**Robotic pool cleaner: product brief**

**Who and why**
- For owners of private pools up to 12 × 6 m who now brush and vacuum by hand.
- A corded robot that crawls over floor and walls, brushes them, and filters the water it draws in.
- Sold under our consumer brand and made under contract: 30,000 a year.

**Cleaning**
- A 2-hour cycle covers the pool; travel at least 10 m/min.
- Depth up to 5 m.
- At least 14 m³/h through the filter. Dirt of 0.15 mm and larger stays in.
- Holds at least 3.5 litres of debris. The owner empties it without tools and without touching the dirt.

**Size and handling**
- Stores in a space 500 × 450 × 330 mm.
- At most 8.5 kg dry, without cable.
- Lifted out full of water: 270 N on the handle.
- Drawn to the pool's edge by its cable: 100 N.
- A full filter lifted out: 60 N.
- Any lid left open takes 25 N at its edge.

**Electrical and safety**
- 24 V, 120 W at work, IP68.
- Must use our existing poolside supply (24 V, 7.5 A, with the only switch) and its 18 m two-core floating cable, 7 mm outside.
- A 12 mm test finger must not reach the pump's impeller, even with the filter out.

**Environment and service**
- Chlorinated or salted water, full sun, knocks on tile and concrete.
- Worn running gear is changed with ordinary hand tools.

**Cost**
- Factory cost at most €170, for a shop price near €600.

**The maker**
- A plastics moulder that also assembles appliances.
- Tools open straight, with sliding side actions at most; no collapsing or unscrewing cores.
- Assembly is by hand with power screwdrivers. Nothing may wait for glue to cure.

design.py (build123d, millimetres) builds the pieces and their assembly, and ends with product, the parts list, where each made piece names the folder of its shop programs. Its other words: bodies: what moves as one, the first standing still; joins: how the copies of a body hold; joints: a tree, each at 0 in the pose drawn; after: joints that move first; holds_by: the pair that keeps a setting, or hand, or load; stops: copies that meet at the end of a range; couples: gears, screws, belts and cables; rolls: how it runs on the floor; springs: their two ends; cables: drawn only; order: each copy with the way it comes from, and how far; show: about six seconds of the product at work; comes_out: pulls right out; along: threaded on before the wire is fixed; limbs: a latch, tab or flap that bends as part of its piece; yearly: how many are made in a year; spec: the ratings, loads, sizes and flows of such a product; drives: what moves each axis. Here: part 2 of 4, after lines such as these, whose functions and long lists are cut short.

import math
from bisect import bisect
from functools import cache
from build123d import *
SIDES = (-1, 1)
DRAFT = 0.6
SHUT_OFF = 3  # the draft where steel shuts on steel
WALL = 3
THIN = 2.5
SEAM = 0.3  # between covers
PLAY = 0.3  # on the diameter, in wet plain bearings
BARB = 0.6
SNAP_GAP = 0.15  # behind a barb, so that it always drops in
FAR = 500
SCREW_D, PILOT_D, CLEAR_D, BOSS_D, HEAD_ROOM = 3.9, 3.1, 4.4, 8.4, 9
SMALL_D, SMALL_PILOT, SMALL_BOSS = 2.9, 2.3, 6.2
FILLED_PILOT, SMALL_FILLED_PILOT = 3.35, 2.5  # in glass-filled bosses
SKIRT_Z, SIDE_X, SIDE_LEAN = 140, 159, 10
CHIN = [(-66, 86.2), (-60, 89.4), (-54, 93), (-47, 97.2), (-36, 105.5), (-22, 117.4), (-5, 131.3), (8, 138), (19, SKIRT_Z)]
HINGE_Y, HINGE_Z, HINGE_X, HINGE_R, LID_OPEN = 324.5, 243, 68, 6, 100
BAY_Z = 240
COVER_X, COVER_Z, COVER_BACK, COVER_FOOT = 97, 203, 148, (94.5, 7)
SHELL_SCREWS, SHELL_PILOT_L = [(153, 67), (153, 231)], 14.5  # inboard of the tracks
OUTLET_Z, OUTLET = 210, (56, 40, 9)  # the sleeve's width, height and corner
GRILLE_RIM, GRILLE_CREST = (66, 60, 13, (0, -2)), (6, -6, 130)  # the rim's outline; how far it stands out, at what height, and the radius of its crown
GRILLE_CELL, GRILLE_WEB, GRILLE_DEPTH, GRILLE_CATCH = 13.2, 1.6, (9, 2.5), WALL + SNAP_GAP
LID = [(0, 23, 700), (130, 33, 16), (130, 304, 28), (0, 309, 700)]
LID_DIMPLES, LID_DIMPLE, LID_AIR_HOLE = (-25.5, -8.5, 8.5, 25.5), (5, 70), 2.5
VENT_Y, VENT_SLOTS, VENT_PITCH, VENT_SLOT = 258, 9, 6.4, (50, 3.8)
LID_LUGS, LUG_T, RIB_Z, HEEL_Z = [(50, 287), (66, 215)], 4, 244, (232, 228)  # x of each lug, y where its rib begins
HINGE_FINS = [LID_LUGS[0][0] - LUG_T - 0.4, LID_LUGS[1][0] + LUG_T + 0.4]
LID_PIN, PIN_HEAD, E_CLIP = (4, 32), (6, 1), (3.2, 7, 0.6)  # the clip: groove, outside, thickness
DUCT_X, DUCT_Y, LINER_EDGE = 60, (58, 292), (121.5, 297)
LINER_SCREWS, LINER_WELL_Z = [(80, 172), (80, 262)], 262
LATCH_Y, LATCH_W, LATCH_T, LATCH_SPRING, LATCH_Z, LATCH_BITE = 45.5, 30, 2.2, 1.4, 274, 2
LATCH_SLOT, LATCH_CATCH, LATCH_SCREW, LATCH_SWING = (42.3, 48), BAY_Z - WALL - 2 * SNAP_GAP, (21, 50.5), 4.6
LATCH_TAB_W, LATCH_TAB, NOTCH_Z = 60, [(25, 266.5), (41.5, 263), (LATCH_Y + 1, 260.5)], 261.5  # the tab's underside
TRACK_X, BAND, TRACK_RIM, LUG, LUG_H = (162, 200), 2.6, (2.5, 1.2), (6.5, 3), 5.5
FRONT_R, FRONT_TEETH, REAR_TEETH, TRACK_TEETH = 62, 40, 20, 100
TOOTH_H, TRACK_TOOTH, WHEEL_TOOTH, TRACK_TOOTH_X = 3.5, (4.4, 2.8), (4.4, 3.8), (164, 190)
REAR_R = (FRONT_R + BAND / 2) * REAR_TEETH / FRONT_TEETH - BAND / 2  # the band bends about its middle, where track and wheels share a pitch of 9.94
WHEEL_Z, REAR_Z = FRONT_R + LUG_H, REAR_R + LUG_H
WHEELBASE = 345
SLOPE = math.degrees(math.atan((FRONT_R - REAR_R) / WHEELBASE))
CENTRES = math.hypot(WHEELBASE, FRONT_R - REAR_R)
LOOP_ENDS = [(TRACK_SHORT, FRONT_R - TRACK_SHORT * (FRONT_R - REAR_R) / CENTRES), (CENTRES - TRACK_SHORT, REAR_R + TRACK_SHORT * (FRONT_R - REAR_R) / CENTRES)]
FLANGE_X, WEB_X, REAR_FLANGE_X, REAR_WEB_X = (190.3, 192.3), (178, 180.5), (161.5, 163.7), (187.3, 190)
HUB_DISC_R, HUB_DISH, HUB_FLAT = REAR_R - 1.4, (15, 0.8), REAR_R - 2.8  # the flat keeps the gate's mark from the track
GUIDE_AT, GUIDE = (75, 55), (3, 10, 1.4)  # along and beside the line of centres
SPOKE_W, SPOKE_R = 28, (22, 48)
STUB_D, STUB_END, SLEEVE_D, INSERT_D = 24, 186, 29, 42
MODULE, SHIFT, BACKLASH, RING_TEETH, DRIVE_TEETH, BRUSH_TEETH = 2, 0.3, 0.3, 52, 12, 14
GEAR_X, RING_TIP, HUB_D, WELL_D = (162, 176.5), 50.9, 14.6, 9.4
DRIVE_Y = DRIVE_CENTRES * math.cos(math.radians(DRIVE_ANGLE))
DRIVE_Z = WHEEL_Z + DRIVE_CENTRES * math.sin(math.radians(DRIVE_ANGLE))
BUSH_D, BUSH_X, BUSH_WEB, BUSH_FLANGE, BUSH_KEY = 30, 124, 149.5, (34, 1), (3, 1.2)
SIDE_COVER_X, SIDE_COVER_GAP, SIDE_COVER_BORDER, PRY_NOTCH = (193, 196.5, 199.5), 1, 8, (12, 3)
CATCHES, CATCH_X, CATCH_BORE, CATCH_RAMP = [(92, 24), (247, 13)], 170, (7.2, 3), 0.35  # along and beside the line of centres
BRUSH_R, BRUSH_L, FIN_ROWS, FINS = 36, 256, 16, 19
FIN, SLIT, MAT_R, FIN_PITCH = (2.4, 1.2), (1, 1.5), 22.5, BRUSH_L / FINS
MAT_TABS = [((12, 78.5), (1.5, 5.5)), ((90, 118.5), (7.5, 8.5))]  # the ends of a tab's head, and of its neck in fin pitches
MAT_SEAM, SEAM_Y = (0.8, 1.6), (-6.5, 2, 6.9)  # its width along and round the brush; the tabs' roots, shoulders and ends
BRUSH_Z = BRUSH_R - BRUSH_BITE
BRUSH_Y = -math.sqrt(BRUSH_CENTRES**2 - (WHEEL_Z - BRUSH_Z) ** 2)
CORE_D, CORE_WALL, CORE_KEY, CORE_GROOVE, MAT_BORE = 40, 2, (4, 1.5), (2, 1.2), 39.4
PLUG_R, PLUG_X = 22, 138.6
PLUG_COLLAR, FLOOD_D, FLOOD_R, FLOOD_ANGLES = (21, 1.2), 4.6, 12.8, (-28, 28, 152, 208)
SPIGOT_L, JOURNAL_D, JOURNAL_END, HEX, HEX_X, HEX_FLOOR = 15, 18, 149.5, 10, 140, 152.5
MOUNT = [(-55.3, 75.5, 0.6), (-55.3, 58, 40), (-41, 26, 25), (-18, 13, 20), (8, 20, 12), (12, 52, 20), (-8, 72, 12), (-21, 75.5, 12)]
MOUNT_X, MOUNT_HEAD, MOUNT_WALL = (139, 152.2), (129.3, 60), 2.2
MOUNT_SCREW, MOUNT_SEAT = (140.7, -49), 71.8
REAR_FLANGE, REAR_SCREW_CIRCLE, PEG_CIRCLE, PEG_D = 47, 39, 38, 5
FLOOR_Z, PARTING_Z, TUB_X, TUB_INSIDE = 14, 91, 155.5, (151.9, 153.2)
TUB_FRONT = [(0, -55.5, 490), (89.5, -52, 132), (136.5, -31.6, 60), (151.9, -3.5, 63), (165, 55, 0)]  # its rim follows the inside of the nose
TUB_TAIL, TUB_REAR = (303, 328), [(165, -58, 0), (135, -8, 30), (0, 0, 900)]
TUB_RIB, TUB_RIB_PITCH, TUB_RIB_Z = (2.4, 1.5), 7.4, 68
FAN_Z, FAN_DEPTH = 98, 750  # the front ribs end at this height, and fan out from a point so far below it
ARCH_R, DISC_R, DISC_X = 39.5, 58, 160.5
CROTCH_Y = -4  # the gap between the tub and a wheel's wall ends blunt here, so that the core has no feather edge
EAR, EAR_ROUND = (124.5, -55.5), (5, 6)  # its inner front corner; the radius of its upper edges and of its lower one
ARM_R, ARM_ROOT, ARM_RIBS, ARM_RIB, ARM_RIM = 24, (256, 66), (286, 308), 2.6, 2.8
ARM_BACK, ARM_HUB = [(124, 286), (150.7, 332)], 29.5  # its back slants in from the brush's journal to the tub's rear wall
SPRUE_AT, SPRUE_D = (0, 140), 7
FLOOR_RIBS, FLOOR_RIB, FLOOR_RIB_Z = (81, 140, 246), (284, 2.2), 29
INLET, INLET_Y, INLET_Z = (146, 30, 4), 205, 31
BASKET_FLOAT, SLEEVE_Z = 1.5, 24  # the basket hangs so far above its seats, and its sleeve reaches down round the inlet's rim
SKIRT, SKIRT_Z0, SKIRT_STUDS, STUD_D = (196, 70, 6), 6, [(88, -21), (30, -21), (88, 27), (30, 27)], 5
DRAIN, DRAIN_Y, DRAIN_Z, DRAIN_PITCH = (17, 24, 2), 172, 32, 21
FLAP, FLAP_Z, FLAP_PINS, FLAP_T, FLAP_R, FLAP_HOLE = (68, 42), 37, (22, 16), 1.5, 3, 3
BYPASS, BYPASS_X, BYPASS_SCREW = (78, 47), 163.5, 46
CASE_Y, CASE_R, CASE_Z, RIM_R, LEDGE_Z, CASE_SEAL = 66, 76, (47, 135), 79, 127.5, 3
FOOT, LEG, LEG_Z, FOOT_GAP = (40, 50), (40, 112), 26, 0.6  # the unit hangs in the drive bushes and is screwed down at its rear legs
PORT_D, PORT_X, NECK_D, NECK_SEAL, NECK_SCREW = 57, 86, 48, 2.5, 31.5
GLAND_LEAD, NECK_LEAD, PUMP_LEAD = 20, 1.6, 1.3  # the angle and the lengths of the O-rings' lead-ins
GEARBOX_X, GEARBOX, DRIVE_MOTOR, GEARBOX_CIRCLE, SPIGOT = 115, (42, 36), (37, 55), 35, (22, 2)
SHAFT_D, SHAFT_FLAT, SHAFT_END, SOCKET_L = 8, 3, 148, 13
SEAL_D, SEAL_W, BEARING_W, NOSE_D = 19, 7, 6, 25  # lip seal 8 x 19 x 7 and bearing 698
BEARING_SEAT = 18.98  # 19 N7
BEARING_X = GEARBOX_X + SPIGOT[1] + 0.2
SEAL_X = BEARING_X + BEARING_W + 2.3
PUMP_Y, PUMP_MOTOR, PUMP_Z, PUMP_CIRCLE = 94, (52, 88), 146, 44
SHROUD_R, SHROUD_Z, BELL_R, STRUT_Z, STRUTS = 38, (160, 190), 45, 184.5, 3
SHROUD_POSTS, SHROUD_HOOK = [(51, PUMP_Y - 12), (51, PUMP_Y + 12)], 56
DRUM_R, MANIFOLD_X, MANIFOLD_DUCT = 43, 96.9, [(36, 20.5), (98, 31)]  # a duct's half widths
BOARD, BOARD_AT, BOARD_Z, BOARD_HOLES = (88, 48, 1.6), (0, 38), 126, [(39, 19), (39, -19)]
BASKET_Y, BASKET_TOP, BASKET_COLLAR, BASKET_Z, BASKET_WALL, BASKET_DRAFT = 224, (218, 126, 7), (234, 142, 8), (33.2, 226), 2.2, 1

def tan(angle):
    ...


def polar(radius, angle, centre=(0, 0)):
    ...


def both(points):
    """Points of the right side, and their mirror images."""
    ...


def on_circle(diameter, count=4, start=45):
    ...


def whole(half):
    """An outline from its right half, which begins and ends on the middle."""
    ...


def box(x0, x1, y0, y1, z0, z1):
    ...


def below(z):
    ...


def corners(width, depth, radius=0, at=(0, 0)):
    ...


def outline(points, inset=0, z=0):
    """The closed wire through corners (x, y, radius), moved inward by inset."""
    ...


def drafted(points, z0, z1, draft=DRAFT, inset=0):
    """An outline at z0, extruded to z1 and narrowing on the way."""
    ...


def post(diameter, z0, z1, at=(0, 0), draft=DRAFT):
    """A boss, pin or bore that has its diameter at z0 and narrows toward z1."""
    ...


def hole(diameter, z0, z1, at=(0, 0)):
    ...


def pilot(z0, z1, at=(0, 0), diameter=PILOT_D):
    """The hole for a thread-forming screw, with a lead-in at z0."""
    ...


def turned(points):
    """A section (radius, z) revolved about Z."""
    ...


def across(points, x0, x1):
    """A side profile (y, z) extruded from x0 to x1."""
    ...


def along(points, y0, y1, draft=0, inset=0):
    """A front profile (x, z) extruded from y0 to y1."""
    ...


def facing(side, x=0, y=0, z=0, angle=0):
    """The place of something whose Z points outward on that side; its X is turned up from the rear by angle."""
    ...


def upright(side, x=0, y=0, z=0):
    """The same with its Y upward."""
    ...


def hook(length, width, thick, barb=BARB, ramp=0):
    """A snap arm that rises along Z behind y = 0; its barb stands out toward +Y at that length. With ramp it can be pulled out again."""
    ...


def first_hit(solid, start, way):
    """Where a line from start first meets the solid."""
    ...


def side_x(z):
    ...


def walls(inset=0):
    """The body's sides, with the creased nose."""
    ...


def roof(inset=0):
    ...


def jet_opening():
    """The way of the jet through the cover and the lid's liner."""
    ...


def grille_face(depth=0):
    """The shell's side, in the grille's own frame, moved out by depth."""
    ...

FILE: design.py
def grille_barbs():
    root, tip = OUTLET[0] / 2 - 1, OUTLET[0] / 2 + 0.2 + BARB
    barb = [(root, -GRILLE_CATCH), (tip, -GRILLE_CATCH), (tip, -GRILLE_CATCH - 0.5), (root, -GRILLE_CATCH - 6)]
    return [grille_face() * along([(side * x, z) for x, z in barb], -5, 5) for side in SIDES]


def grille_slit(side, reach=OUTLET[0] / 2 + 1):
    """The U-shaped cut in the sleeve that makes a springy arm for a barb."""
    inside = side * (OUTLET[0] / 2 - 4)
    return grille_face() * (box(inside, side * reach, -5.8, 5.8, -18, 0) - box(inside, side * reach, -5, 5, -18, -0.8))


def grille_rim():
    """The crowned rim, which opens like a funnel from the sleeve's bore."""
    middle, up, radius = GRILLE_CREST
    crown = Plane.YZ * hole(2 * radius, -GRILLE_RIM[0], GRILLE_RIM[0], (up, middle - radius))
    funnel = Solid.make_loft([outline(corners(*OUTLET), THIN + 0.5, 0.5), outline(corners(*GRILLE_RIM), 3, middle + 0.5)], True)
    return grille_face() * ((drafted(corners(*GRILLE_RIM), 0, middle + 1, SIDE_LEAN + 1) & crown) - funnel)


def make_grille():
    """A side outlet: a raised rim, a honeycomb that no finger passes, and the sleeve that meets the manifold. Z points out."""
    (back, front), sleeve = GRILLE_DEPTH, side_x(OUTLET_Z) - MANIFOLD_X - 0.2
    cells = [(i * GRILLE_CELL * math.sqrt(3) / 2, j * GRILLE_CELL / 2) for i in range(-2, 3) for j in range(-3, 4) if (i + j) % 2 == 0]
    with BuildPart() as grille:
        add([grille_rim(), drafted(corners(*OUTLET), 6, -sleeve) & grille_face() * below(0.3)])
        add([drafted(corners(*OUTLET), -back, z, -DRAFT, THIN) for z in (10, -sleeve - 1)], mode=Mode.SUBTRACT)
        openings = [Pos(*at) * hexagon(GRILLE_CELL - GRILLE_WEB, -back, -front, -DRAFT) for at in cells]
        openings += [drafted(corners(8, 1.4 * GRILLE_CELL, at=(side * (OUTLET[0] / 2 - 4), 0)), -back, -front, -DRAFT) for side in SIDES]  # room for the barbs' arms
        add(drafted(corners(*OUTLET), -back, -front, 0, 1.2) - openings)
        add(grille_barbs())
        add([grille_slit(side) for side in SIDES], mode=Mode.SUBTRACT)
    return grille.part


def hinge_heel(x):
    """The two ends of the pad on the lid's lug at x that lies on the shell's tail when the lid is open."""
    ends = [Vector(first_hit(walls(), (x - LUG_T / 2, FAR, z), (0, -1, 0)).Y - HINGE_Y, z - HINGE_Z).rotate(Axis.Z, LID_OPEN) for z in HEEL_Z]
    return [(HINGE_Y + end.X, HINGE_Z + end.Y) for end in ends]


def lid_lug(x, start):
    """A hinge lug with its heel, and the rib that leads the stop's load into the lid."""
    heel, front, low = hinge_heel(abs(x)), HINGE_Y - 2 * HINGE_R, HINGE_Z - HINGE_R
    eye = [(HINGE_Y - HINGE_R, RIB_Z), (HINGE_Y - HINGE_R, low, HINGE_R - 0.5), (HINGE_Y + 1, low)]
    lug = across([(front, 265), (front, RIB_Z), *eye, *heel, (heel[1][0] + 0.3, 265)], -FAR, FAR)
    rib = across([(start, 295), (max(start + 6, 280), RIB_Z), (front + 1, RIB_Z), (front + 1, 295)], -FAR, FAR)
    return [drafted(corners(LUG_T - 0.2, 40, at=(x, HINGE_Y)), 266, low - 1) & lug, drafted(corners(2.8, FAR, at=(x, HINGE_Y)), 295, low) & rib]


def vent_slots():
    width, depth = VENT_SLOT
    places = [(side * (width / 2 + 2), VENT_Y + (k - (VENT_SLOTS - 1) / 2) * VENT_PITCH) for side in SIDES for k in range(VENT_SLOTS)]
    return [drafted(corners(width, depth, 1.5, at), 255, 300, 0) for at in places]


def make_lid():
    end = max(hinge_heel(x)[1][0] for x, _ in LID_LUGS) + 0.5
    with BuildPart() as lid:
        add([drafted(whole(LID), 262, 300, 1), drafted(whole(LID), 262, 230, 1)])
        add(drafted(corners(2 * HINGE_X, 50, at=(0, end - 25)), 235, 280, 0))
        add(roof(), mode=Mode.INTERSECT)
        fin_slots = [drafted(corners(LUG_T + 1.2, 40, 1, (side * HINGE_FINS[0], HINGE_Y + 21)), 235, 280, 0) for side in SIDES]
        add([roof(THIN), *vent_slots(), *fin_slots, *(hole(LID_AIR_HOLE, 270, 300, (x, LID_DIMPLE[1])) for x in LID_DIMPLES)], mode=Mode.SUBTRACT)
        add([hole(LID_DIMPLE[0], 270, 300, (x, LID_DIMPLE[1])) - roof(0.6) for x in LID_DIMPLES], mode=Mode.SUBTRACT)
        hanging = [Solid.fuse(*lid_lug(*at)) for at in both(LID_LUGS)]
        hanging += [post(BOSS_D - 0.6, LINER_WELL_Z, 300, at, -DRAFT) for at in both(LINER_SCREWS)]
        hanging += [post(SMALL_BOSS, LATCH_Z, 300, at, -DRAFT) for at in both([LATCH_SCREW])]
        add((Compound(hanging) & roof(1)).solids())
        add([pilot(LINER_WELL_Z, 292, at) & roof(THIN - 0.3) for at in both(LINER_SCREWS)], mode=Mode.SUBTRACT)
        add([pilot(LATCH_Z, LATCH_Z + 8.5, at, SMALL_PILOT) for at in both([LATCH_SCREW])], mode=Mode.SUBTRACT)
        add(facing(1, y=HINGE_Y, z=HINGE_Z) * hole(LID_PIN[0] + PLAY, -HINGE_X - 1, HINGE_X + 1), mode=Mode.SUBTRACT)
    return lid.part


def make_liner():
    """The lid's inner half: it lies on the deck, shuts the basket's well, and leads the jet to the vent at the rear."""
    front, rear = DUCT_Y
    (edge, end), step = LINER_EDGE, COVER_BACK
    plan = [(0, front - 2.5), (DUCT_X + 2.5, front - 2.5, 32), (DUCT_X + 2.5, step, 5), (edge, step, 10), (edge, end, 12), (0, end)]
    duct = corners(2 * DUCT_X, rear - front, 29, (0, (front + rear) / 2))
    with BuildPart() as liner:
        add(drafted([p for p in whole(plan) if p[0]], BAY_Z, BAY_Z + THIN, 0))
        add((drafted(duct, BAY_Z + 1, 300, inset=-0.5) - drafted(duct, BAY_Z, 301, -DRAFT, 2)) & roof(THIN + SEAM))
        for at in both(LINER_SCREWS):
            add(post(HEAD_ROOM + 5.5, BAY_Z, LINER_WELL_Z, at, 1))
            add([post(HEAD_ROOM + 1, BAY_Z, LINER_WELL_Z - THIN, at, 1), hole(CLEAR_D, BAY_Z, LINER_WELL_Z, at)], mode=Mode.SUBTRACT)
        add(jet_opening(), mode=Mode.SUBTRACT)
    return liner.part


def make_latch():
    """A hook on a leaf spring under the lid's brow. Lifting its tab with 9 N swings it free, and then lifts the lid."""
    back, nose, low, knee = LATCH_Y + LATCH_T, LATCH_SLOT[1] + LATCH_BITE, LATCH_CATCH - 5, LATCH_TAB[-1][1]
    arm = [
        (LATCH_Y + 0.1, LATCH_Z - 1), (LATCH_Y, knee), (LATCH_Y + 0.3, LATCH_CATCH), (LATCH_Y + 1, low), (back - 0.2, low), (nose, LATCH_CATCH - 0.8),
        (nose, LATCH_CATCH), (back, LATCH_CATCH), (back, knee + 2), (LATCH_Y + LATCH_SPRING, knee + 4), (LATCH_Y + LATCH_SPRING, LATCH_Z - 1),
    ]
    plan = [(LATCH_TAB_W / 2, LATCH_TAB[0][0], 4), (LATCH_TAB_W / 2, LATCH_Y - 7, 2), (LATCH_W / 2 - 2.5, LATCH_Y + 1)]
    with BuildPart() as latch:
        with BuildSketch(Plane.XY.offset(LATCH_Z)):
            with Locations((0, LATCH_Y + 5.4)):
                RectangleRounded(2 * LATCH_SCREW[0] + 8, 9, 2)
            with Locations((0, LATCH_Y + 1.1)):
                Rectangle(LATCH_W, 2)
            with Locations(*both([LATCH_SCREW])):
                Circle(SMALL_D / 2 + 0.25, mode=Mode.SUBTRACT)
        extrude(amount=-2)
        add(across(arm, -FAR, FAR) & drafted(corners(LATCH_W, FAR), LATCH_Z, low))
        add(drafted(plan + [(-x, *rest) for x, *rest in plan[::-1]], knee, LATCH_Z, 0) & across(LATCH_TAB + [(y, z + WALL) for y, z in LATCH_TAB[::-1]], -FAR, FAR))
    return latch.part


def tub_plan(z):
    tail = TUB_TAIL[0] + (TUB_TAIL[1] - TUB_TAIL[0]) * (z - FLOOR_Z) / (SKIRT_Z - FLOOR_Z)
    return whole(TUB_FRONT + [(x, tail + y, r) for x, y, r in TUB_REAR])


def tub_lean(z):
    """How far the tub's face stands back from its widest line."""
    return abs(z - PARTING_Z) * tan(DRAFT)


def tub_outside(inset=0):
    levels = (FLOOR_Z + inset, PARTING_Z, SKIRT_Z + inset)
    return Solid.make_loft([outline(tub_plan(z), tub_lean(z) + inset, z) for z in levels], True) & box(inset - TUB_X, TUB_X - inset, -FAR, FAR, 0, FAR)


def tub_inside():
    low, high = FLOOR_Z + WALL, SKIRT_Z + 1
    room = Solid.make_loft([outline(tub_plan(z), WALL + 0.2 - (z - PARTING_Z) * tan(DRAFT), z) for z in (low, high)], True)
    return room & along([(-TUB_INSIDE[0], low - 1), (TUB_INSIDE[0], low - 1), (TUB_INSIDE[1], high + 1), (-TUB_INSIDE[1], high + 1)], -FAR, FAR)


def arch(more=0):
    """The room for the front brush."""
    radius = ARCH_R + more
    profile = [(-120, 0), (BRUSH_Y + radius + 1.2, 0), (BRUSH_Y + radius, BRUSH_R + radius, radius - 0.7), (-120, BRUSH_R + radius)]
    return across(profile, -TUB_X - 1, TUB_X + 1)


def coved(room, radius):
    """A room that is open at the top, with its sharp corners rounded."""
    rim, corner = room.faces().sort_by(Axis.Z)[-1].edges(), []
    for edge in room.edges():
        normals = [face.normal_at(edge @ 0.5) for face in room.faces() if edge in face.edges()]
        if edge not in rim and normals[0].get_angle(normals[-1]) > 45:
            corner.append(edge)
    return room.fillet(radius, corner)


def tub_room():
    return coved(tub_inside() - arch(WALL), WALL / 2)


def tub_rib(x, rear, low, high):
    """A rib on the tub, at x at its top: upright on the rear wall, fanned out on the front one."""
    sections = []
    for z, size in ((low, 0.7), (high, 1.3)) if rear else ((low, 1), (high, 1)):
        rim, start = outline(tub_plan(z), tub_lean(z), z), (x, FAR) if rear else (x * (1 - (high - z) / FAN_DEPTH), -FAR)
        foot = first_hit(Solid.extrude(Face(rim), (0, 0, 1)), (*start, z + 0.5), (0, -start[1], 0)) - Vector(0, 0, 0.5)
        way = rim.tangent_at(rim.param_at_point(foot))
        width, height = (size * v for v in TUB_RIB)
        section = outline([(-width / 2 - 0.8, 1), (-width / 2 + 0.4, -height), (width / 2 - 0.4, -height), (width / 2 + 0.8, 1)])
        sections.append(Plane(foot, x_dir=way, z_dir=(0, 0, 1)) * section)
    return Solid.make_loft(sections, True)


def wheel_disc(side):
    """The round wall behind a front wheel, with its rim."""
    inner = [(side * x, z) for x, z in ((TUB_INSIDE[1] + 0.1, 0), (TUB_INSIDE[1] + 0.1 - tub_lean(0), PARTING_Z), (TUB_INSIDE[1], 160), (FAR, 160), (FAR, 0))]
    dish = turned([(0, 150), (DISC_R, 150), (DISC_R, TUB_X - 2), (DISC_R - 0.2, DISC_X, 1), (DISC_R - 2.4, DISC_X), (DISC_R - 2.6, TUB_X), (0, TUB_X)])
    crotch = drafted(corners(10, 10, at=(side * TUB_INSIDE[0], CROTCH_Y + 5)), PARTING_Z - 1, SKIRT_Z)
    return facing(side, z=WHEEL_Z) * dish & (along(inner, -80, 80) + crotch)


def arm_room(side, inset=0):
    """All that lies outboard of a rear arm's back."""
    (inner, _), (outer, _), front = *ARM_BACK, ARM_ROOT[0] - 10
    plan = [(inner, front), *ARM_BACK, (outer, FAR), (FAR, FAR), (FAR, front)]
    return drafted([(side * x, y) for x, y in plan], 0, SKIRT_Z, -DRAFT, inset)


def rear_axis(side):
    return facing(side, y=WHEELBASE, z=REAR_Z, angle=180 - SLOPE)

def rear_arm(side):
    """The ribbed tray that carries a rear mount. Its back is braced on the tub's rear wall, so that the track's pull does not splay it."""
    (root, top), back, end = ARM_ROOT, ARM_BACK[0][0], DISC_X + 1
    plan = [(root, FLOOR_Z), (WHEELBASE + ARM_R, FLOOR_Z, ARM_R - 2), (WHEELBASE + ARM_R, REAR_Z + ARM_R, ARM_R - 2), (root, top)]
    plan = [(side * y, *rest) for y, *rest in plan]
    ribs = [upright(side) * drafted(corners(ARM_RIB, 80, at=(side * y, REAR_Z)), back, end) for y in ARM_RIBS]
    star = [Rot(0, 0, angle) * drafted(corners(2 * (WHEELBASE - ARM_RIBS[-1]), ARM_RIB), back, end) for angle in (0, 60, 120)]
    hub = [post(ARM_HUB, end, back, draft=-DRAFT), *(post(SMALL_BOSS, end, back, at, -DRAFT) for at in rear_screws())]
    hollow = upright(side) * drafted(plan, DISC_X + 0.5, back, DRAFT, ARM_RIM) & arm_room(side, WALL)
    return (upright(side) * drafted(plan, back - 1, DISC_X) & arm_room(side)) - hollow.cut(*ribs, *(rear_axis(side) * solid for solid in star + hub))


def tub_ledge():
    """The ledge for the shell. Over the rear arms its underside has draft for the side slides."""
    low, back = SKIRT_Z - WALL, ARM_BACK[0][0]
    wedge = [(back, low), (FAR, low), (FAR, low + (FAR - back) * tan(DRAFT))]
    ledge = walls(0.4) & box(-FAR, FAR, CHIN[-1][0] + 0.5, FAR, low, SKIRT_Z)
    return ledge - [along([(side * x, z) for x, z in wedge], ARM_ROOT[0], FAR) for side in SIDES]


def ear(side, inset=0):
    """The rounded block over a front brush mount; with inset, the hollow under it."""
    (x, y), (upper, lower), ceiling, top = EAR, EAR_ROUND, BRUSH_R + ARCH_R, PARTING_Z - inset
    outer = TUB_INSIDE[1] + inset
    plan = [(side * px, py) for px, py in ((x + 0.5, y), (outer, y), (outer, 15), (x - 1, 15))]
    block = drafted(plan, top, ceiling - 1, -DRAFT * bool(inset), inset)
    ends = block.faces().sort_by(Axis.Z)[0], block.faces().sort_by(Axis.Y)[-1], block.faces().sort_by(Axis.X)[-(side > 0)]
    block = block.fillet(upper - inset, [edge for edge in block.edges() if not any(edge in face.edges() for face in ends)])
    return block if inset else block & along([(side * (x - 0.3), ceiling, lower), (side * FAR, ceiling), (side * FAR, FAR), (side * (x - 0.3), FAR)], -FAR, FAR)


def track_frame(side):
    """The place of what is drawn about the line of the wheels' centres."""
    return facing(side, z=WHEEL_Z, angle=-SLOPE)


def catch_places():
    """Where the side cover's hooks pass the chassis; Y points to the barb."""
    return [Pos(run, way * beside) * Rot(0, 0, 90 - 90 * way) for run, beside in CATCHES for way in SIDES]


def screw_groove(side, y, more=0):
    """The groove in the tub's side up which a driver reaches a shell screw; with more, the column round it."""
    x, half, seat = SHELL_SCREWS[0][0], HEAD_ROOM / 2 + more, SKIRT_Z - WALL
    plan = [(side * (x - half), y - half, half - 0.3), (side * (x + 12), y - half - 0.3), (side * (x + 12), y + half + 0.3), (side * (x - half), y + half, half - 0.3)]
    return drafted(plan, SKIRT_Z, FLOOR_Z + 1, -DRAFT) & tub_outside(0.2) if more else drafted(plan, seat, 0, 0)


def bush_key(z0, z1, play=0):
    width, high = BUSH_KEY
    return box(-width / 2 - play, width / 2 + play, BUSH_D / 2 - 1, BUSH_D / 2 + high + play, z0, z1)


def side_bosses(side):
    """What stands out of the chassis' side, and the holes through it. This wall carries the wheel's stub and the drive bush, and so sets the mesh."""
    front, rear, drain = facing(side, z=WHEEL_Z), rear_axis(side), upright(side, y=DRAIN_Y)
    root, drive, brush = TUB_X - 1, drive_axis(side), facing(side, y=BRUSH_Y, z=BRUSH_Z)
    bosses = [front * (post(STUB_D, TUB_X, STUB_END) - post(STUB_D - 5.4, STUB_END, TUB_X)), front * post(BOSS_D + 0.6, root, STUB_END)]
    bosses += [front * Rot(0, 0, angle) * drafted(corners(STUB_D - 3, 1.8), root, STUB_END - 6) for angle in (0, 90)]
    bosses += [track_frame(side) * place * drafted(corners(CATCH_BORE[0] + 5.4, CATCH_BORE[1] + 5.4, 3), root, CATCH_X) for place in catch_places()]
    bosses += [drive * post(BUSH_D + 5.6, root, DISC_X), brush * post(HUB_D + 5.4, root, DISC_X)]
    bosses.append(track_frame(side) * drafted(corners(*GUIDE, (GUIDE_AT[0], side * GUIDE_AT[1])), root, TRACK_X[0] - 0.8))
    bosses += [drain * post(BOSS_D, root, BYPASS_X, at) for at in both([(BYPASS_SCREW, FLAP_Z + 6)])]
    bosses += [drain * post(3, root, TUB_X + FLAP_T + 1.5, at, 2) for at in both([(FLAP_PINS[0], FLAP_Z + FLAP_PINS[1])])]
    ribs = [y for k in range(18) if abs((y := 128 + k * TUB_RIB_PITCH) - SHELL_SCREWS[1][1]) > 7]
    bosses += [
        upright(side, y=y) * drafted(corners(TUB_RIB[0] + 1, SKIRT_Z - TUB_RIB_Z - 1, at=(0, (SKIRT_Z + TUB_RIB_Z - 1) / 2)), root, TUB_X + TUB_RIB[1], 15)
        for y in ribs
    ]
    holes = [front * pilot(STUB_END, TUB_X + 1), rear * post(STUB_D + PLAY, DISC_X, 145)]
    holes += [rear * pilot(DISC_X, 145, at, SMALL_PILOT) for at in rear_screws()]
    holes += [drive * (post(BUSH_D + PLAY, DISC_X, 145) + bush_key(145, DISC_X, PLAY / 2)), brush * post(HUB_D + 2 * PLAY, GEAR_X[0], 151)]
    holes += [screw_groove(side, y) for _, y in SHELL_SCREWS]
    holes += [track_frame(side) * place * drafted(corners(*CATCH_BORE), 151, CATCH_X + 1, -DRAFT) for place in catch_places()]
    holes += [drain * pilot(BYPASS_X, 151, at) for at in both([(BYPASS_SCREW, FLAP_Z + 6)])]
    holes += [drain * drafted(corners(*DRAIN, (k * DRAIN_PITCH, DRAIN_Z)), 151, TUB_X + 1, -2) for k in (-1, 0, 1)]
    return bosses, holes


def skirt_studs():
    return [(x, INLET_Y + y) for x, y in both(SKIRT_STUDS)]


def inlet_rim():
    """The wall round the inlet over which the basket's sleeve slides, so that the dirt goes into the basket."""
    floor, top = FLOOR_Z + WALL, INLET_Z - BASKET_FLOAT
    return drafted(chimney_plan(), floor - 1, top, DRAFT, -0.6) - drafted(chimney_plan(), floor - 1, top, -DRAFT, 2.2)


def basket_seats():
    """Stepped ribs that guide the basket's foot."""
    (half_x, half_y), seat = basket_half(BASKET_Z[0]), INLET_Z - BASKET_FLOAT
    step, ribs = [(-8, FLOOR_Z), (12, FLOOR_Z), (6, 46), (3.5, 46), (0.5, 36), (0.4, seat), (-7, seat)], []
    for side in SIDES:
        for y in (BASKET_Y - 45, BASKET_Y + 35):
            ribs.append(along([(side * (half_x + out), z) for out, z in step], y - 2, y + 2) & drafted(corners(FAR, 2.4, at=(0, y)), FLOOR_Z + 1, 50))
        front = [(BASKET_Y - half_y - out, z) for out, z in step]
        ribs.append(across(front, side * 58, side * 62) & drafted(corners(2.4, FAR, at=(side * 60, 0)), FLOOR_Z + 1, 50))
    return ribs


def leg_wells():
    """The place and the top of each well in the floor, under the motor unit's feet and legs."""
    return [(at, LEG_Z - FOOT_GAP) for at in both([FOOT])] + [(at, LEG_Z) for at in both([LEG])]


def make_chassis():
    """The tub: it carries the running gear outside, the motor unit and the basket inside."""
    floor, ceiling = FLOOR_Z + WALL, BRUSH_R + ARCH_R
    with BuildPart() as chassis:
        add(tub_outside())
        add([tub_rib(k * TUB_RIB_PITCH, False, ceiling - 1, FAN_Z) for k in range(-16, 17)])
        add([tub_rib(k * TUB_RIB_PITCH, True, TUB_RIB_Z + 8, SKIRT_Z - 1) for k in range(-16, 17)])
        add(arch(), mode=Mode.SUBTRACT)
        add([ear(side) - (ear(side, THIN) - tub_outside(0.3)) for side in SIDES])
        add(tub_ledge())
        add([*map(wheel_disc, SIDES), *map(rear_arm, SIDES)])
        add(tub_room(), mode=Mode.SUBTRACT)
        add([post(BOSS_D, PARTING_Z - 2, ceiling - 0.08, at) for at in both([MOUNT_SCREW])])
        add([drafted(corners(BOSS_D - 2, 3, at=(x, y - 3)), PARTING_Z - 3, ceiling) for x, y in both([MOUNT_SCREW])])
        add([screw_groove(side, y, 2.2) for side in SIDES for _, y in SHELL_SCREWS])
        for side in SIDES:
            bosses, holes = side_bosses(side)
            add(bosses)
            add(holes, mode=Mode.SUBTRACT)
        # the inlet, the basket's seats, the floor's ribs, the wells under the motor unit, and the foot of the sprue
        add([inlet_rim(), *basket_seats(), *(drafted(corners(*FLOOR_RIB, at=(0, y)), floor - 1, FLOOR_RIB_Z) for y in FLOOR_RIBS)])
        add([post(HEAD_ROOM + 6, floor - 1, top, at, 2) for at, top in leg_wells()] + [post(SPRUE_D, FLOOR_Z, WHEEL_Z - DISC_R, SPRUE_AT, 3)])
        holes = [drafted(corners(*INLET, (0, INLET_Y)), FLOOR_Z, floor, 0)]
        holes += [post(HEAD_ROOM + 1, FLOOR_Z, top - THIN, at, 2) for at, top in leg_wells()] + [hole(CLEAR_D + 0.6, FLOOR_Z, LEG_Z, at) for at in both([LEG])]
        holes += [hole(STUD_D, FLOOR_Z, floor, at) for at in skirt_studs()]
        holes += [hole(CLEAR_D, SKIRT_Z - WALL, SKIRT_Z, at) for at in both(SHELL_SCREWS)]
        holes += [pilot(ceiling - 0.08, PARTING_Z - 2.2, at) for at in both([MOUNT_SCREW])]
        add(holes, mode=Mode.SUBTRACT)
    return chassis.part


def make_skirt():
    """The slit rubber fence round the inlet."""
    width, depth, radius = SKIRT
    with BuildPart() as skirt:
        with BuildSketch(Plane.XY.offset(FLOOR_Z)):
            with Locations((0, INLET_Y)):
                RectangleRounded(*SKIRT)
                RectangleRounded(INLET[0] + 4, INLET[1] + 4, radius, mode=Mode.SUBTRACT)
        extrude(amount=-2)
        with BuildSketch(Plane.XY.offset(FLOOR_Z - 2)):
            with Locations((0, INLET_Y)):
                RectangleRounded(*SKIRT)
                RectangleRounded(width - 3, depth - 3, radius - 1.5, mode=Mode.SUBTRACT)
                with GridLocations(22, 0, 8, 1):
                    Rectangle(1.5, depth + 2, mode=Mode.SUBTRACT)
                with GridLocations(0, 22, 1, 2):
                    Rectangle(width + 2, 1.5, mode=Mode.SUBTRACT)
        extrude(amount=SKIRT_Z0 - FLOOR_Z + 2)
        top, r = FLOOR_Z + WALL, STUD_D / 2
        with Locations(*skirt_studs()):
            add(turned([(0, FLOOR_Z), (r, FLOOR_Z), (r, top), (r + 0.5, top), (r + 0.5, top + 0.5), (1.2, top + 4), (0, top + 4)]))
    return skirt.part


def make_drain_flap():
    with BuildPart() as flap:
        with BuildSketch():
            RectangleRounded(*FLAP, FLAP_R)
            with Locations(*both([FLAP_PINS])):
                Circle(FLAP_HOLE / 2, mode=Mode.SUBTRACT)
        extrude(amount=FLAP_T)
    return flap.part


def make_bypass_cover():
    """It clamps a drain flap's top edge and lets the water out below."""
    width, height = BYPASS
    with BuildPart() as cover:
        with BuildSketch(Plane.XY.offset(BYPASS_X)):
            with Locations((0, 1.5)):
                RectangleRounded(width, height, 3)
            with Locations((0, 6)):
                SlotCenterToCenter(2 * BYPASS_SCREW, 12)
            with Locations(*both([(BYPASS_SCREW, 6)])):
                Circle(CLEAR_D / 2, mode=Mode.SUBTRACT)
        extrude(amount=THIN)
        add(drafted(corners(width, height, 3, (0, 1.5)), BYPASS_X, TUB_X, 1) - drafted(corners(width, height + 10, 3, (0, -3.5)), BYPASS_X, TUB_X - 1, -1, 2.2))
        add(drafted(corners(width - 3, 2.4, at=(0, FLAP_PINS[1] - 3.5)), BYPASS_X, TUB_X + FLAP_T * 0.85, 1) & box(-width / 2 + 1, width / 2 - 1, -FAR, FAR, 0, FAR))
    return cover.part


def mount_slot():
    """The groove in a front mount through which its screw is reached."""
    x, y = MOUNT_SCREW
    return drafted(corners(HEAD_ROOM, 30, at=(x, y + HEAD_ROOM / 2 - 15)), MOUNT_SEAT, 0, -DRAFT)


def mount_body(inset=0):
    outer, (head_x, head_z) = MOUNT_X[1] + bool(inset), MOUNT_HEAD
    body = Plane.YZ * drafted(MOUNT, outer, head_x + inset, DRAFT, inset)
    return body - along([(120, 0), (MOUNT_X[0] + inset, 0), (MOUNT_X[0] + inset, head_z - 1 + inset), (120, head_z + 1 + inset)], -80, 40)


def mount_hollow(wall):
    """What is cored out of a front mount from the side, round the screw's groove: two pockets with coved floors, and their common mouth."""
    (x, y), (head_x, head_z) = MOUNT_SCREW, MOUNT_HEAD
    keep, mouth = HEAD_ROOM / 2 + wall, MOUNT_X[1] + 1
    room = mount_body(wall) & box(x + keep, FAR, -FAR, FAR, 0, FAR)
    for floor, low in ((MOUNT_X[0] + wall, 0), (head_x + wall, head_z + wall)):
        behind = drafted([(y + keep + SEAM, low), (80, low), (80, 80), (y + keep + SEAM, 80)], floor, mouth, -DRAFT)
        pocket = Plane.YZ * (drafted(MOUNT, mouth, floor, DRAFT, wall) & behind)
        room += pocket.fillet(wall / 2, pocket.faces().sort_by(Axis.X)[0].edges())
    return room


@cache
def make_right_mount():
    """The front brush's bearing block."""
    y, (head_x, head_z), top = MOUNT_SCREW[1], MOUNT_HEAD, MOUNT[0][1]
    axis = facing(1, y=BRUSH_Y, z=BRUSH_Z)
    with BuildPart() as mount:
        add(mount_body())
        add(mount_hollow(MOUNT_WALL) - axis * post(JOURNAL_D + 5, JOURNAL_END, 120, draft=-DRAFT), mode=Mode.SUBTRACT)
        add(Plane.YZ * drafted(corners(8, top - head_z - 5.4, 1, (y + 0.4, (top + head_z + 1) / 2)), head_x, head_x + 4.8), mode=Mode.SUBTRACT)
        add([mount_slot(), hole(CLEAR_D, MOUNT_SEAT, top, MOUNT_SCREW)], mode=Mode.SUBTRACT)
        add([axis * post(JOURNAL_D + PLAY + 0.05, MOUNT_X[0], MOUNT_X[1], draft=0.8), axis * post(JOURNAL_D + 1.5, MOUNT_X[0], MOUNT_X[0] + 1, draft=45)], mode=Mode.SUBTRACT)
    return mount.part


def make_left_mount():
    with BuildPart() as mount:
        add(make_right_mount())
        mirror(about=Plane.YZ, mode=Mode.REPLACE)
    return mount.part


def rear_screws():
    return on_circle(REAR_SCREW_CIRCLE, 3, 0)


def make_rear_mount():
    """A flanged sleeve: the rear brush runs inside it, the rear wheel on it."""
    flange, bore, r = DISC_X + THIN, (JOURNAL_D + PLAY) / 2, STUB_D / 2
    end, start, fall = REAR_WEB_X[0] - 0.4, MOUNT_X[0], tan(DRAFT)
    with BuildPart() as mount:
        with BuildSketch(Plane.XZ):
            Polygon(
                (bore + 0.5, start), (r - 0.8, start), (r - 0.22, start + 1), (r, DISC_X), (REAR_FLANGE / 2, DISC_X),
                (REAR_FLANGE / 2, flange), (r, flange), (r - (end - flange) * fall, end - 0.6), (r - 1, end),
                (bore + 0.3, end), (bore - 0.11, JOURNAL_END), (bore, start + 0.5), align=None,
            )
        revolve(axis=Axis.Z)
        add([hole(SMALL_D + 0.5, DISC_X, flange, at) for at in rear_screws()], mode=Mode.SUBTRACT)
    return mount.part


def loop(more, z0, z1, draft=0):
    """The outline of the track as moulded, more outside its inner face, extruded from z0 to z1."""
    def rim(grown, z):
        front, rear = (
            [(*polar(radius + grown, angle, (x, 0)), z) for angle in (90 - SLOPE, tip, SLOPE - 90)] for (x, radius), tip in zip(LOOP_ENDS, (180, 0))
        )
        return Wire([
            Edge.make_three_point_arc(*front), Edge.make_line(front[2], rear[2]),
            Edge.make_three_point_arc(*rear[::-1]), Edge.make_line(rear[0], front[0]),
        ])

    if not draft:
        return Solid.extrude(Face(rim(more, z0)), (0, 0, z1 - z0))
    return Solid.make_loft([rim(more, z0), rim(more - abs(z1 - z0) * tan(draft), z1)], True)


def track_place(k):
    """The place of the track's tooth k, counted from the front at an even pitch along the band's middle; X points outward."""
    (front_x, front_r), (rear_x, rear_r) = ((x, radius + BAND / 2) for x, radius in LOOP_ENDS)
    front, straight, rear = front_r * math.radians(90 + SLOPE), (rear_x - front_x) * WHEELBASE / CENTRES, rear_r * math.radians(90 - SLOPE)
    run, way = (front + straight + rear) * 2 * min(k, TRACK_TEETH - k) / TRACK_TEETH, 1 if 2 * k <= TRACK_TEETH else -1
    if run < front:
        angle = 180 - math.degrees(run / front_r)
        x, y = polar(front_r, angle, (front_x, 0))
    elif run < front + straight:
        angle = 90 - SLOPE
        x, y = polar(run - front, -SLOPE, polar(front_r, angle, (front_x, 0)))
    else:
        angle = 90 - SLOPE - math.degrees((run - front - straight) / rear_r)
        x, y = polar(rear_r, angle, (rear_x, 0))
    return Pos(x, way * y) * Rot(0, 0, way * angle) * Pos(-BAND / 2, 0)


def make_track():
    """An endless band with teeth inside, lugs and raised edges outside, moulded short and stretched on."""
    inner, outer = TRACK_X
    rim, high = TRACK_RIM
    middle, width = (inner + outer) / 2, outer - inner
    lug = Solid.make_loft([
        Plane.YZ * outline(corners(w, width - less, at=(0, middle - less / 8)), z=x) for w, less, x in ((LUG[0], 0.6, BAND - 0.6), (LUG[1], 7, LUG_H))
    ], True)
    tooth = drafted([(0.5, -TRACK_TOOTH[0] / 2), (0.5, TRACK_TOOTH[0] / 2), (-TOOTH_H, TRACK_TOOTH[1] / 2), (-TOOTH_H, -TRACK_TOOTH[1] / 2)], *TRACK_TOOTH_X, 0)
    with BuildPart() as track:
        add([loop(BAND, inner, outer), loop(BAND + high, inner + rim, inner, 20), loop(BAND + high, outer - rim, outer, 20)])
        add(loop(0, inner, outer), mode=Mode.SUBTRACT)
        add([track_place(k) * lug for k in range(0, TRACK_TEETH, 2)] + [track_place(k) * tooth for k in range(TRACK_TEETH)])
    return track.part


def gear_rim(teeth, root, tip, thinner, z):
    """The outline of an involute gear of 20 degrees with a tooth on X, each flank cut back by thinner."""
    pitch = MODULE * teeth / 2
    base = pitch * math.cos(math.radians(20))
    involute = lambda r: math.sqrt(max(r * r - base * base, 0)) / base - math.acos(min(base / r, 1))
    half = lambda r: math.degrees(MODULE * (math.pi / 4 + SHIFT * tan(20)) / pitch - thinner / base + involute(pitch) - involute(r))
    radii = [root] * (root < base) + [(low := max(root, base)) + (tip - low) * k / 3 for k in range(4)]
    edges = []
    for k in range(teeth):
        rise, fall = ([(*polar(r, 360 * k / teeth + way * half(r)), z) for r in radii] for way in SIDES)
        following = (*polar(root, 360 * (k + 1) / teeth - half(root)), z)
        edges += [Edge.make_spline(rise), Edge.make_line(rise[-1], fall[-1]), Edge.make_spline(fall[::-1]), Edge.make_line(fall[0], following)]
    return Wire(edges)


def gear(teeth, root, tip, thinner, z0, z1):
    fall = (z1 - z0) * tan(DRAFT)
    return Solid.make_loft([gear_rim(teeth, root - less, tip - less, thinner + less, z) for less, z in ((0, z0), (fall, z1))], True)


def pinion_teeth(teeth):
    pitch = MODULE * teeth / 2
    return gear(teeth, pitch - MODULE * (1.25 - SHIFT), pitch + MODULE * (0.9 + SHIFT), BACKLASH / 4, *GEAR_X)


def pinion_angle(teeth, towards):
    """How a pinion that stands in that direction from the wheel's axis must be turned to mesh."""
    return towards - (SLOPE + towards) * RING_TEETH / teeth


def flatted(diameter, flat, z0, z1):
    return hole(diameter, z0, z1) & box(-FAR, flat, -FAR, FAR, -FAR, FAR)


def shaft_socket(mouth, floor):
    """The socket for a motor's shaft with its two flats, which centres it at the floor."""
    near = SHAFT_FLAT + 0.01
    wide = near + abs(floor - mouth) * tan(DRAFT)
    flats = along([(near, floor), (wide, mouth), (-wide, mouth), (-near, floor)], -SHAFT_D, SHAFT_D)
    return (post(SHAFT_D + 0.02, floor, mouth, draft=-DRAFT) & flats) + post(SHAFT_D + 1.2, mouth, mouth + 1.6, draft=45)


def hexagon(flats, z0, z1, draft=DRAFT):
    return drafted([polar(flats / math.sqrt(3), 60 * k) for k in range(6)], z0, z1, draft)


def hex_end():
    """The end that drives a brush plug."""
    return hexagon(HEX - 0.1, JOURNAL_END + 0.5, HEX_X)


def make_drive_pinion():
    start = SHAFT_END - SOCKET_L
    with BuildPart() as pinion:
        add([pinion_teeth(DRIVE_TEETH), post(HUB_D, GEAR_X[0], start)])
        add([post(WELL_D + 3, GEAR_X[1], GEAR_X[0] + THIN, draft=1), post(WELL_D, GEAR_X[1], SHAFT_END + WALL)], mode=Mode.SUBTRACT)
        add([shaft_socket(start, SHAFT_END), hole(CLEAR_D, start, GEAR_X[0])], mode=Mode.SUBTRACT)
    return pinion.part


def make_drive_bush():
    """A drive pinion's wet bearing, which can be renewed. It sits keyed in the chassis, and its socket carries the motor unit by a neck's nose."""
    (flange, thick), r, hub, fall = BUSH_FLANGE, BUSH_D / 2, (HUB_D + PLAY) / 2, tan(DRAFT)
    socket, face, web = NOSE_D / 2 + 0.2, DISC_X + thick, BUSH_WEB + THIN
    with BuildPart() as bush:
        with BuildSketch(Plane.XZ):
            Polygon(
                (socket + 0.8, BUSH_X), (r - 0.9, BUSH_X), (r - (DISC_X - BUSH_X - 1) * fall, BUSH_X + 1), (r, DISC_X), (flange / 2, DISC_X), (flange / 2, face),
                (r - 2.3, face), (r - 2.4, web), (hub + 2.3, web), (hub + 2.2, GEAR_X[0] - 0.3), (hub + 0.4, GEAR_X[0] - 0.3), (hub, GEAR_X[0] - 0.8),
                (hub - 0.12, BUSH_WEB), (socket - (BUSH_WEB - BUSH_X) * fall, BUSH_WEB), (socket, BUSH_X + 1), align=None,
            )
        revolve(axis=Axis.Z)
        with PolarLocations((hub + r) / 2, 6):
            add(drafted(corners(r - hub - 3.6, 2), web - 0.5, face))
        add(bush_key(TUB_X - 1, DISC_X))
    return bush.part


def make_brush_pinion():
    with BuildPart() as pinion:
        add([pinion_teeth(BRUSH_TEETH), post(HUB_D, GEAR_X[0], JOURNAL_END + 0.3), hex_end()])
        add([post(WELL_D + 7, GEAR_X[1], GEAR_X[0] + THIN), post(WELL_D, GEAR_X[1], HEX_FLOOR), post(CLEAR_D, HEX_X, HEX_FLOOR, draft=-DRAFT)], mode=Mode.SUBTRACT)
    return pinion.part


def wheel_teeth(radius, count, z0, z1):
    """The teeth that drive the track; a gap lies on X."""
    root, tip = WHEEL_TOOTH
    tooth = drafted([(radius - TOOTH_H - 1, -root / 2), (radius - 0.1, -tip / 2), (radius - 0.1, tip / 2), (radius - TOOTH_H - 1, root / 2)], z0, z1)
    return [Rot(0, 0, 360 * (k + 0.5) / count) * tooth for k in range(count)]


def make_front_wheel():
    """Four spokes, a ring gear inside the rim, and the track's teeth on it. The ends of its hub take the thrust."""
    rim, inner, (web, face), (flange, outer) = FRONT_R - TOOTH_H - 0.5, TRACK_X[0], WEB_X, FLANGE_X
    bore, hub = (SLEEVE_D + PLAY) / 2, (TUB_X + 0.3, STUB_END + 2.2)
    with BuildPart() as wheel:
        with BuildSketch(Plane.XZ):
            Polygon(
                (bore + 0.6, hub[0]), (bore + 2.4, hub[0]), (bore + 2.7, web), (SPOKE_R[1] + 1, web),
                (SPOKE_R[1] + 1, inner), (rim - 0.3, inner), (rim, flange), (FRONT_R - 0.1, flange),
                (FRONT_R - 0.1, outer), (rim - 2.5, outer), (rim - 3, face), (bore + 2.6, face),
                (bore + 2.5, hub[1]), (bore + 0.33, hub[1]), (bore, hub[0] + 0.6), align=None,
            )
        revolve(axis=Axis.Z)
        add(
            gear(RING_TEETH, RING_TIP + 0.16, MODULE * (RING_TEETH / 2 + 1.25 + SHIFT), -BACKLASH / 4, inner, web) - hole(2 * bore + 8, inner, web),
            mode=Mode.SUBTRACT,
        )
        add(wheel_teeth(FRONT_R, FRONT_TEETH, flange + 0.5, web - 2))
        half, reach = SPOKE_W / 2, SPOKE_R[1] - 1
        far = math.sqrt(reach**2 - half**2)
        window = [(half, half, 12), (far + 2, half, 3), (*polar(reach + 3, 45), 22), (half, far + 2, 3)]
        with PolarLocations(0, 4):
            add([drafted(window, face, face + 4, 3, -2), drafted(corners(rim - bore - 3, 2, at=((rim + bore) / 2, 0)), face, hub[1] - 1.5, 1)])
        with PolarLocations(0, 4):
            add(drafted(window, face + 5, web - 0.1, 1), mode=Mode.SUBTRACT)
    return wheel.part


def make_hub_insert():
    """A front wheel's bearing sleeve and keeper, on the chassis' stub."""
    r, seat, top = SLEEVE_D / 2, (STUB_D + PLAY) / 2, STUB_END + THIN
    with BuildPart() as insert:
        with BuildSketch(Plane.XZ):
            Polygon(
                (CLEAR_D / 2, STUB_END), (seat - 0.32, STUB_END), (seat, TUB_X + 1), (seat + 0.5, TUB_X + 0.4),
                (r - 0.5, TUB_X + 0.4), (r, TUB_X + 1), (r + 0.33, top), (INSERT_D / 2, top),
                (INSERT_D / 2, top + THIN), (r - 2.5, top + THIN), (r - 4, top), (CLEAR_D / 2, top), align=None,
            )
        revolve(axis=Axis.Z)
    return insert.part


def make_rear_wheel():
    """Its flange guides the track's teeth from inside; the hub's disc does so from outside."""
    rim, (inner, flange), (web, outer) = REAR_R - TOOTH_H, REAR_FLANGE_X, REAR_WEB_X
    bore, start = (STUB_D + PLAY) / 2, DISC_X + THIN + 0.3
    with BuildPart() as wheel:
        with BuildSketch(Plane.XZ):
            Polygon(
                (bore + 0.6, start), (bore + 2.4, start), (bore + 2.7, web), (rim - 2.9, web), (rim - 2.6, inner),
                (REAR_R - 0.1, inner), (REAR_R - 0.1, flange), (rim, flange), (rim - 0.3, outer),
                (HUB_D / 2 + 0.4, outer), (HUB_D / 2 + 0.4, web), (bore - 0.25, web), (bore, start + 0.6), align=None,
            )
        revolve(axis=Axis.Z)
        add(wheel_teeth(REAR_R, REAR_TEETH, flange - 0.5, outer))
        with BuildSketch(Plane.XY.offset(outer)):
            with PolarLocations(PEG_CIRCLE / 2, 6):
                Circle((PEG_D + PLAY) / 2)
        extrude(amount=web - outer, mode=Mode.SUBTRACT)
    return wheel.part


def rear_hub():
    """A rear wheel's keeper and outer flange, with the shank that reaches the brush. Its dished middle clears the mark of the wheel's gate."""
    (face, outer), (dish, rise) = FLANGE_X, HUB_DISH
    with BuildPart() as hub:
        with BuildSketch(Plane.XZ):
            Polygon(
                (0, face + rise), (dish, face + rise), (dish + rise, face), (HUB_DISC_R, face),
                (HUB_DISC_R, outer), (dish + 2 * rise, outer), (dish + rise, outer + rise), (0, outer + rise), align=None,
            )
        revolve(axis=Axis.Z)
        add(box(-FAR, HUB_FLAT, -FAR, FAR, 0, FAR), mode=Mode.INTERSECT)
        add([post(HUB_D + 0.5, face + rise, JOURNAL_END + 0.3), hex_end()])
        add([post(WELL_D + 0.8, outer + rise, HEX_FLOOR), post(CLEAR_D, HEX_X, HEX_FLOOR, draft=-DRAFT)], mode=Mode.SUBTRACT)
    return hub.part


def make_idle_hub():
    return rear_hub()


def make_drive_hub():
    """The same with six pegs, by which the wheel turns the brush."""
    with BuildPart() as hub:
        add(rear_hub())
        with BuildSketch(Plane.XY.offset(FLANGE_X[0])):
            with PolarLocations(PEG_CIRCLE / 2, 6):
                Circle(PEG_D / 2)
        extrude(amount=-WALL)
    return hub.part


def cover_hooks():
    """The place of each of the side cover's hooks, and its length to the inside of the chassis where that is thickest."""
    hooks = []
    for place in catch_places():
        z = min((track_frame(side) * place).position.Z for side in SIDES) - CATCH_BORE[1] / 2
        inside = TUB_INSIDE[0] + (z - FLOOR_Z - 2) * (TUB_INSIDE[1] - TUB_INSIDE[0]) / (SKIRT_Z - FLOOR_Z)
        hooks.append((place * Pos(0, CATCH_BORE[1] / 2, CATCH_X) * Rot(0, 180, 0), CATCH_X - inside + SNAP_GAP))
    return hooks


def pry_notch():
    width, depth = PRY_NOTCH
    return drafted(corners(2 * depth, width, 1, (sum(LOOP_ENDS[1]) - SIDE_COVER_GAP, 0)), SIDE_COVER_X[0], SIDE_COVER_X[2], -SHUT_OFF - 1)


def make_side_cover():
    """The dished cover inside a track's loop, the same on both sides. A blade in the notch at its rear end lifts it off over its ramped barbs."""
    rim, back, face = SIDE_COVER_X
    field = -SIDE_COVER_GAP - SIDE_COVER_BORDER
    with BuildPart() as cover:
        add([loop(-SIDE_COVER_GAP, rim, face - 1.5, 1), loop(-SIDE_COVER_GAP - (face - 1.5 - rim) * tan(1), face - 1.5, face, 45)])
        add([loop(-SIDE_COVER_GAP - 2.4, rim, back, 1), loop(field, face, face - 1, 60), pry_notch()], mode=Mode.SUBTRACT)
        for place in catch_places():
            add([place * drafted(corners(*size, at=at), back + 0.5, CATCH_X) for size, at in (((13, 3), (0, CATCH_BORE[1] / 2 - 0.55)), ((2.4, 10), (0, 0)))])
        add([place * hook(length, CATCH_BORE[0] - 0.2, 2, 0.8, CATCH_RAMP) for place, length in cover_hooks()])
    return cover.part


def make_brush_core():
    """An extruded tube with two keys inside for the plugs, and a groove over each for the mat's rib."""
    width, high = CORE_KEY
    with BuildPart() as core:
        with BuildSketch():
            Circle(CORE_D / 2)
            Circle(CORE_D / 2 - CORE_WALL, mode=Mode.SUBTRACT)
            with PolarLocations(CORE_D / 2 - CORE_WALL, 2, 90):
                Rectangle(2 * high, width)
            with PolarLocations(CORE_D / 2, 2, 90):
                Rectangle(2 * CORE_GROOVE[1], CORE_GROOVE[0], mode=Mode.SUBTRACT)
        extrude(amount=BRUSH_L / 2, both=True)
    return core.part


def make_brush_plug():
    """A brush's end cap: a spigot for the tube, and a journal with a hexagon socket. The tube floods and drains by six openings round its thrust collar."""
    end, bore, r = BRUSH_L / 2, CORE_D / 2 - CORE_WALL + 0.05, JOURNAL_D / 2
    collar, face = PLUG_COLLAR[0] / 2, PLUG_X - PLUG_COLLAR[1]
    inner, back, boss = end - SPIGOT_L, face - THIN, BOSS_D / 2
    with BuildPart() as plug:
        add(turned([
            (0, end - 5), (boss, end - 5), (boss + 0.15, back), (bore - 2.7, back), (bore - 2.4, inner), (bore - 0.8, inner), (bore - 0.15, inner + 1), (bore, end),
            (bore + 0.1, back - 1), (bore + 1.2, back - 1), (PLUG_R - 2.2, end), (PLUG_R, end), (PLUG_R - 0.5, face, 5),
            (collar - 0.2, face), (collar - 0.3, PLUG_X), (r, PLUG_X), (r - 0.11, JOURNAL_END - 0.5), (r - 0.6, JOURNAL_END), (0, JOURNAL_END),
        ]))
        add([hexagon(HEX, JOURNAL_END, HEX_X), pilot(HEX_X, end - 6)], mode=Mode.SUBTRACT)
        add([drafted(corners(CORE_KEY[0] + 0.1, 6, at=(0, side * (bore - 1.5))), end + 0.3, inner - 1, -DRAFT) for side in SIDES], mode=Mode.SUBTRACT)
        add([drafted(corners(CORE_KEY[0], 4.4, at=(0, side * (bore - 1.8))), end, PLUG_X) for side in SIDES], mode=Mode.SUBTRACT)
        with BuildSketch(Plane.XY.offset(back)):
            with Locations(*(polar(FLOOD_R, angle) for angle in FLOOD_ANGLES)):
                Circle(FLOOD_D / 2)
        extrude(amount=THIN, mode=Mode.SUBTRACT)
    return plug.part

def mat_seam():
    """The slit between the mat's two edges, which runs round four T-shaped tabs under the fins on X."""
    (thin, wide), (root, shoulder, tip), way = MAT_SEAM, SEAM_Y, []
    for (start, stop), neck in MAT_TABS:
        first, last = (FIN_PITCH * k for k in neck)
        way += [(root, first), (shoulder, first), (shoulder, start), (tip, start), (tip, stop), (shoulder, stop), (shoulder, last), (root, last)]
    way.append((root, BRUSH_L / 2))
    way = [(y, -z) for y, z in way[::-1]] + way
    slits = [box(15, BRUSH_R + 1, min(y0, y1) - thin / 2, max(y0, y1) + thin / 2, min(z0, z1) - wide / 2, max(z0, z1) + wide / 2) for (y0, z0), (y1, z1) in zip(way, way[1:])]
    return slits[0] + slits[1:]


def make_brush_mat():
    """A finned mat, wrapped round its tube and buttoned by four tabs; a rib in the tube's groove drives it."""
    (root, tip), (width, depth) = FIN, CORE_GROOVE
    with BuildPart() as mat:
        with BuildSketch():
            Circle(MAT_R)
            with PolarLocations(0, FIN_ROWS):
                Polygon((MAT_R - 1, -root / 2), (BRUSH_R, -tip / 2), (BRUSH_R, tip / 2), (MAT_R - 1, root / 2), align=None)
            Circle(MAT_BORE / 2, mode=Mode.SUBTRACT)
            with Locations((-CORE_D / 2, 0)):
                Rectangle(2 * (depth - 0.1), width - 0.1)
        extrude(amount=BRUSH_L / 2, both=True)
        slit = turned([(MAT_R + 2, -SLIT[0] / 2), (BRUSH_R + 1, -SLIT[1] / 2), (BRUSH_R + 1, SLIT[1] / 2), (MAT_R + 2, SLIT[0] / 2)])
        add([Pos(0, 0, FIN_PITCH * (k - FINS / 2)) * Rot(0, 0, 180 / FIN_ROWS) * slit for k in range(1, FINS)], mode=Mode.SUBTRACT)
        add(mat_seam(), mode=Mode.SUBTRACT)
    return mat.part


def case_body(inset=0, top=LEDGE_Z):
    """The motor case's tub, hollowed at the front to clear the brush's arch."""
    return post(2 * (CASE_R - inset), top, CASE_Z[0] + inset, (0, CASE_Y)) - arch(WALL + 2 + inset)


def drive_axis(side, x=0, angle=90):
    return facing(side, x, DRIVE_Y, DRIVE_Z, angle)


def gland(diameter, mouth, lead, length):
    """An O-ring's gland that runs from its mouth along Z by a lead-in and that length."""
    return hole(diameter, mouth, mouth + lead + length) + post(diameter, mouth + lead, mouth, draft=-GLAND_LEAD)


def port_bore(side):
    return drive_axis(side) * (post(NECK_D + 0.4, PORT_X, 30) + gland(NECK_D + 1.6 * NECK_SEAL, PORT_X, -NECK_LEAD, -1.32 * NECK_SEAL))


def make_motor_case():
    seat, floor = CASE_R - WALL - 0.2 + 0.8 * CASE_SEAL, CASE_Z[1] - 1.24 * CASE_SEAL
    with BuildPart() as case:
        add([case_body(), post(2 * RIM_R, LEDGE_Z, CASE_Z[1], (0, CASE_Y))])
        for side in SIDES:
            add([
                drive_axis(side) * post(PORT_D, PORT_X, 30, draft=-DRAFT),
                *(drive_axis(side) * post(BOSS_D - 0.6, PORT_X, 60, at, -DRAFT) for at in both([(NECK_SCREW, 0)])),
            ])
        add([post(BOSS_D + 0.6, CASE_Z[0] + 1, LEG_Z, at) for at in both([FOOT, LEG])])
        add([coved(case_body(WALL, CASE_Z[1]), WALL / 2), post(2 * (CASE_R - WALL + 0.25), LEDGE_Z - 1, CASE_Z[1], (0, CASE_Y), -DRAFT), *map(port_bore, SIDES)], mode=Mode.SUBTRACT)
        add([post(2 * seat, floor, CASE_Z[1], (0, CASE_Y), -DRAFT), post(2 * seat + 1.4, CASE_Z[1], CASE_Z[1] - 1, (0, CASE_Y), 45)], mode=Mode.SUBTRACT)
        holes = [pilot(LEG_Z, CASE_Z[0], at, FILLED_PILOT) for at in both([FOOT, LEG])]
        holes += [drive_axis(side) * pilot(PORT_X, PORT_X - 17, at, FILLED_PILOT) for side in SIDES for at in both([(NECK_SCREW, 0)])]
        add(holes, mode=Mode.SUBTRACT)
    return case.part


def neck(bearing_seat):
    """The cup that holds a gearmotor, its outer bearing and its shaft seal. A step behind its flange pushes the O-ring past the port's lead-in."""
    r, seat, bore = NECK_D / 2, SEAL_D / 2 - 0.03, GEARBOX[0] / 2 + 0.3
    mouth, wall, nose, pilot_r = PORT_X - 8, GEARBOX_X + WALL, SEAL_X + SEAL_W, SPIGOT[0] / 2 + 0.05
    race, step = bearing_seat / 2, r + 0.8 * NECK_SEAL - 0.15
    with BuildPart() as cup:
        with BuildSketch(Plane.XZ):
            Polygon(
                (bore + 0.9, mouth), (r - 0.6, mouth), (r - 0.06, mouth + 1), (r, PORT_X - NECK_LEAD), (step, PORT_X - NECK_LEAD), (step, PORT_X),
                (r + 0.3, PORT_X + WALL), (r - 0.05, wall - 1), (r - 1, wall), (NOSE_D / 2 + 0.2, wall), (NOSE_D / 2, nose - 1), (NOSE_D / 2 - 0.7, nose),
                (seat + 0.4, nose), (seat, nose - 0.5), (seat, SEAL_X), (7.5, SEAL_X), (7.5, BEARING_X + BEARING_W),
                (race, BEARING_X + BEARING_W), (race, BEARING_X + 0.4), (race + 0.4, BEARING_X),
                (pilot_r, BEARING_X), (pilot_r, GEARBOX_X), (bore, GEARBOX_X), (bore + 0.4, mouth + 0.6), align=None,
            )
        revolve(axis=Axis.Z)
        with BuildSketch(Plane.XY.offset(PORT_X)):
            Circle(PORT_D / 2)
            SlotCenterToCenter(2 * NECK_SCREW, 10)
            Circle(r - 1, mode=Mode.SUBTRACT)
            with Locations(*both([(NECK_SCREW, 0)])):
                Circle(CLEAR_D / 2, mode=Mode.SUBTRACT)
        extrude(amount=WALL)
        add([hole(3.3, GEARBOX_X, wall, at) for at in on_circle(GEARBOX_CIRCLE)], mode=Mode.SUBTRACT)
    return cup.part


def make_neck():
    return neck(BEARING_SEAT)


def shroud_hooks():
    top = CASE_Z[1] + WALL
    return [(Pos(side * SHROUD_HOOK, PUMP_Y, top) * Rot(0, 0, -90 * side), SHROUD_Z[0] + THIN - top + SNAP_GAP) for side in SIDES]


def board_screws():
    return [(BOARD_AT[0] + x, BOARD_AT[1] + y) for x, y in both(BOARD_HOLES)]
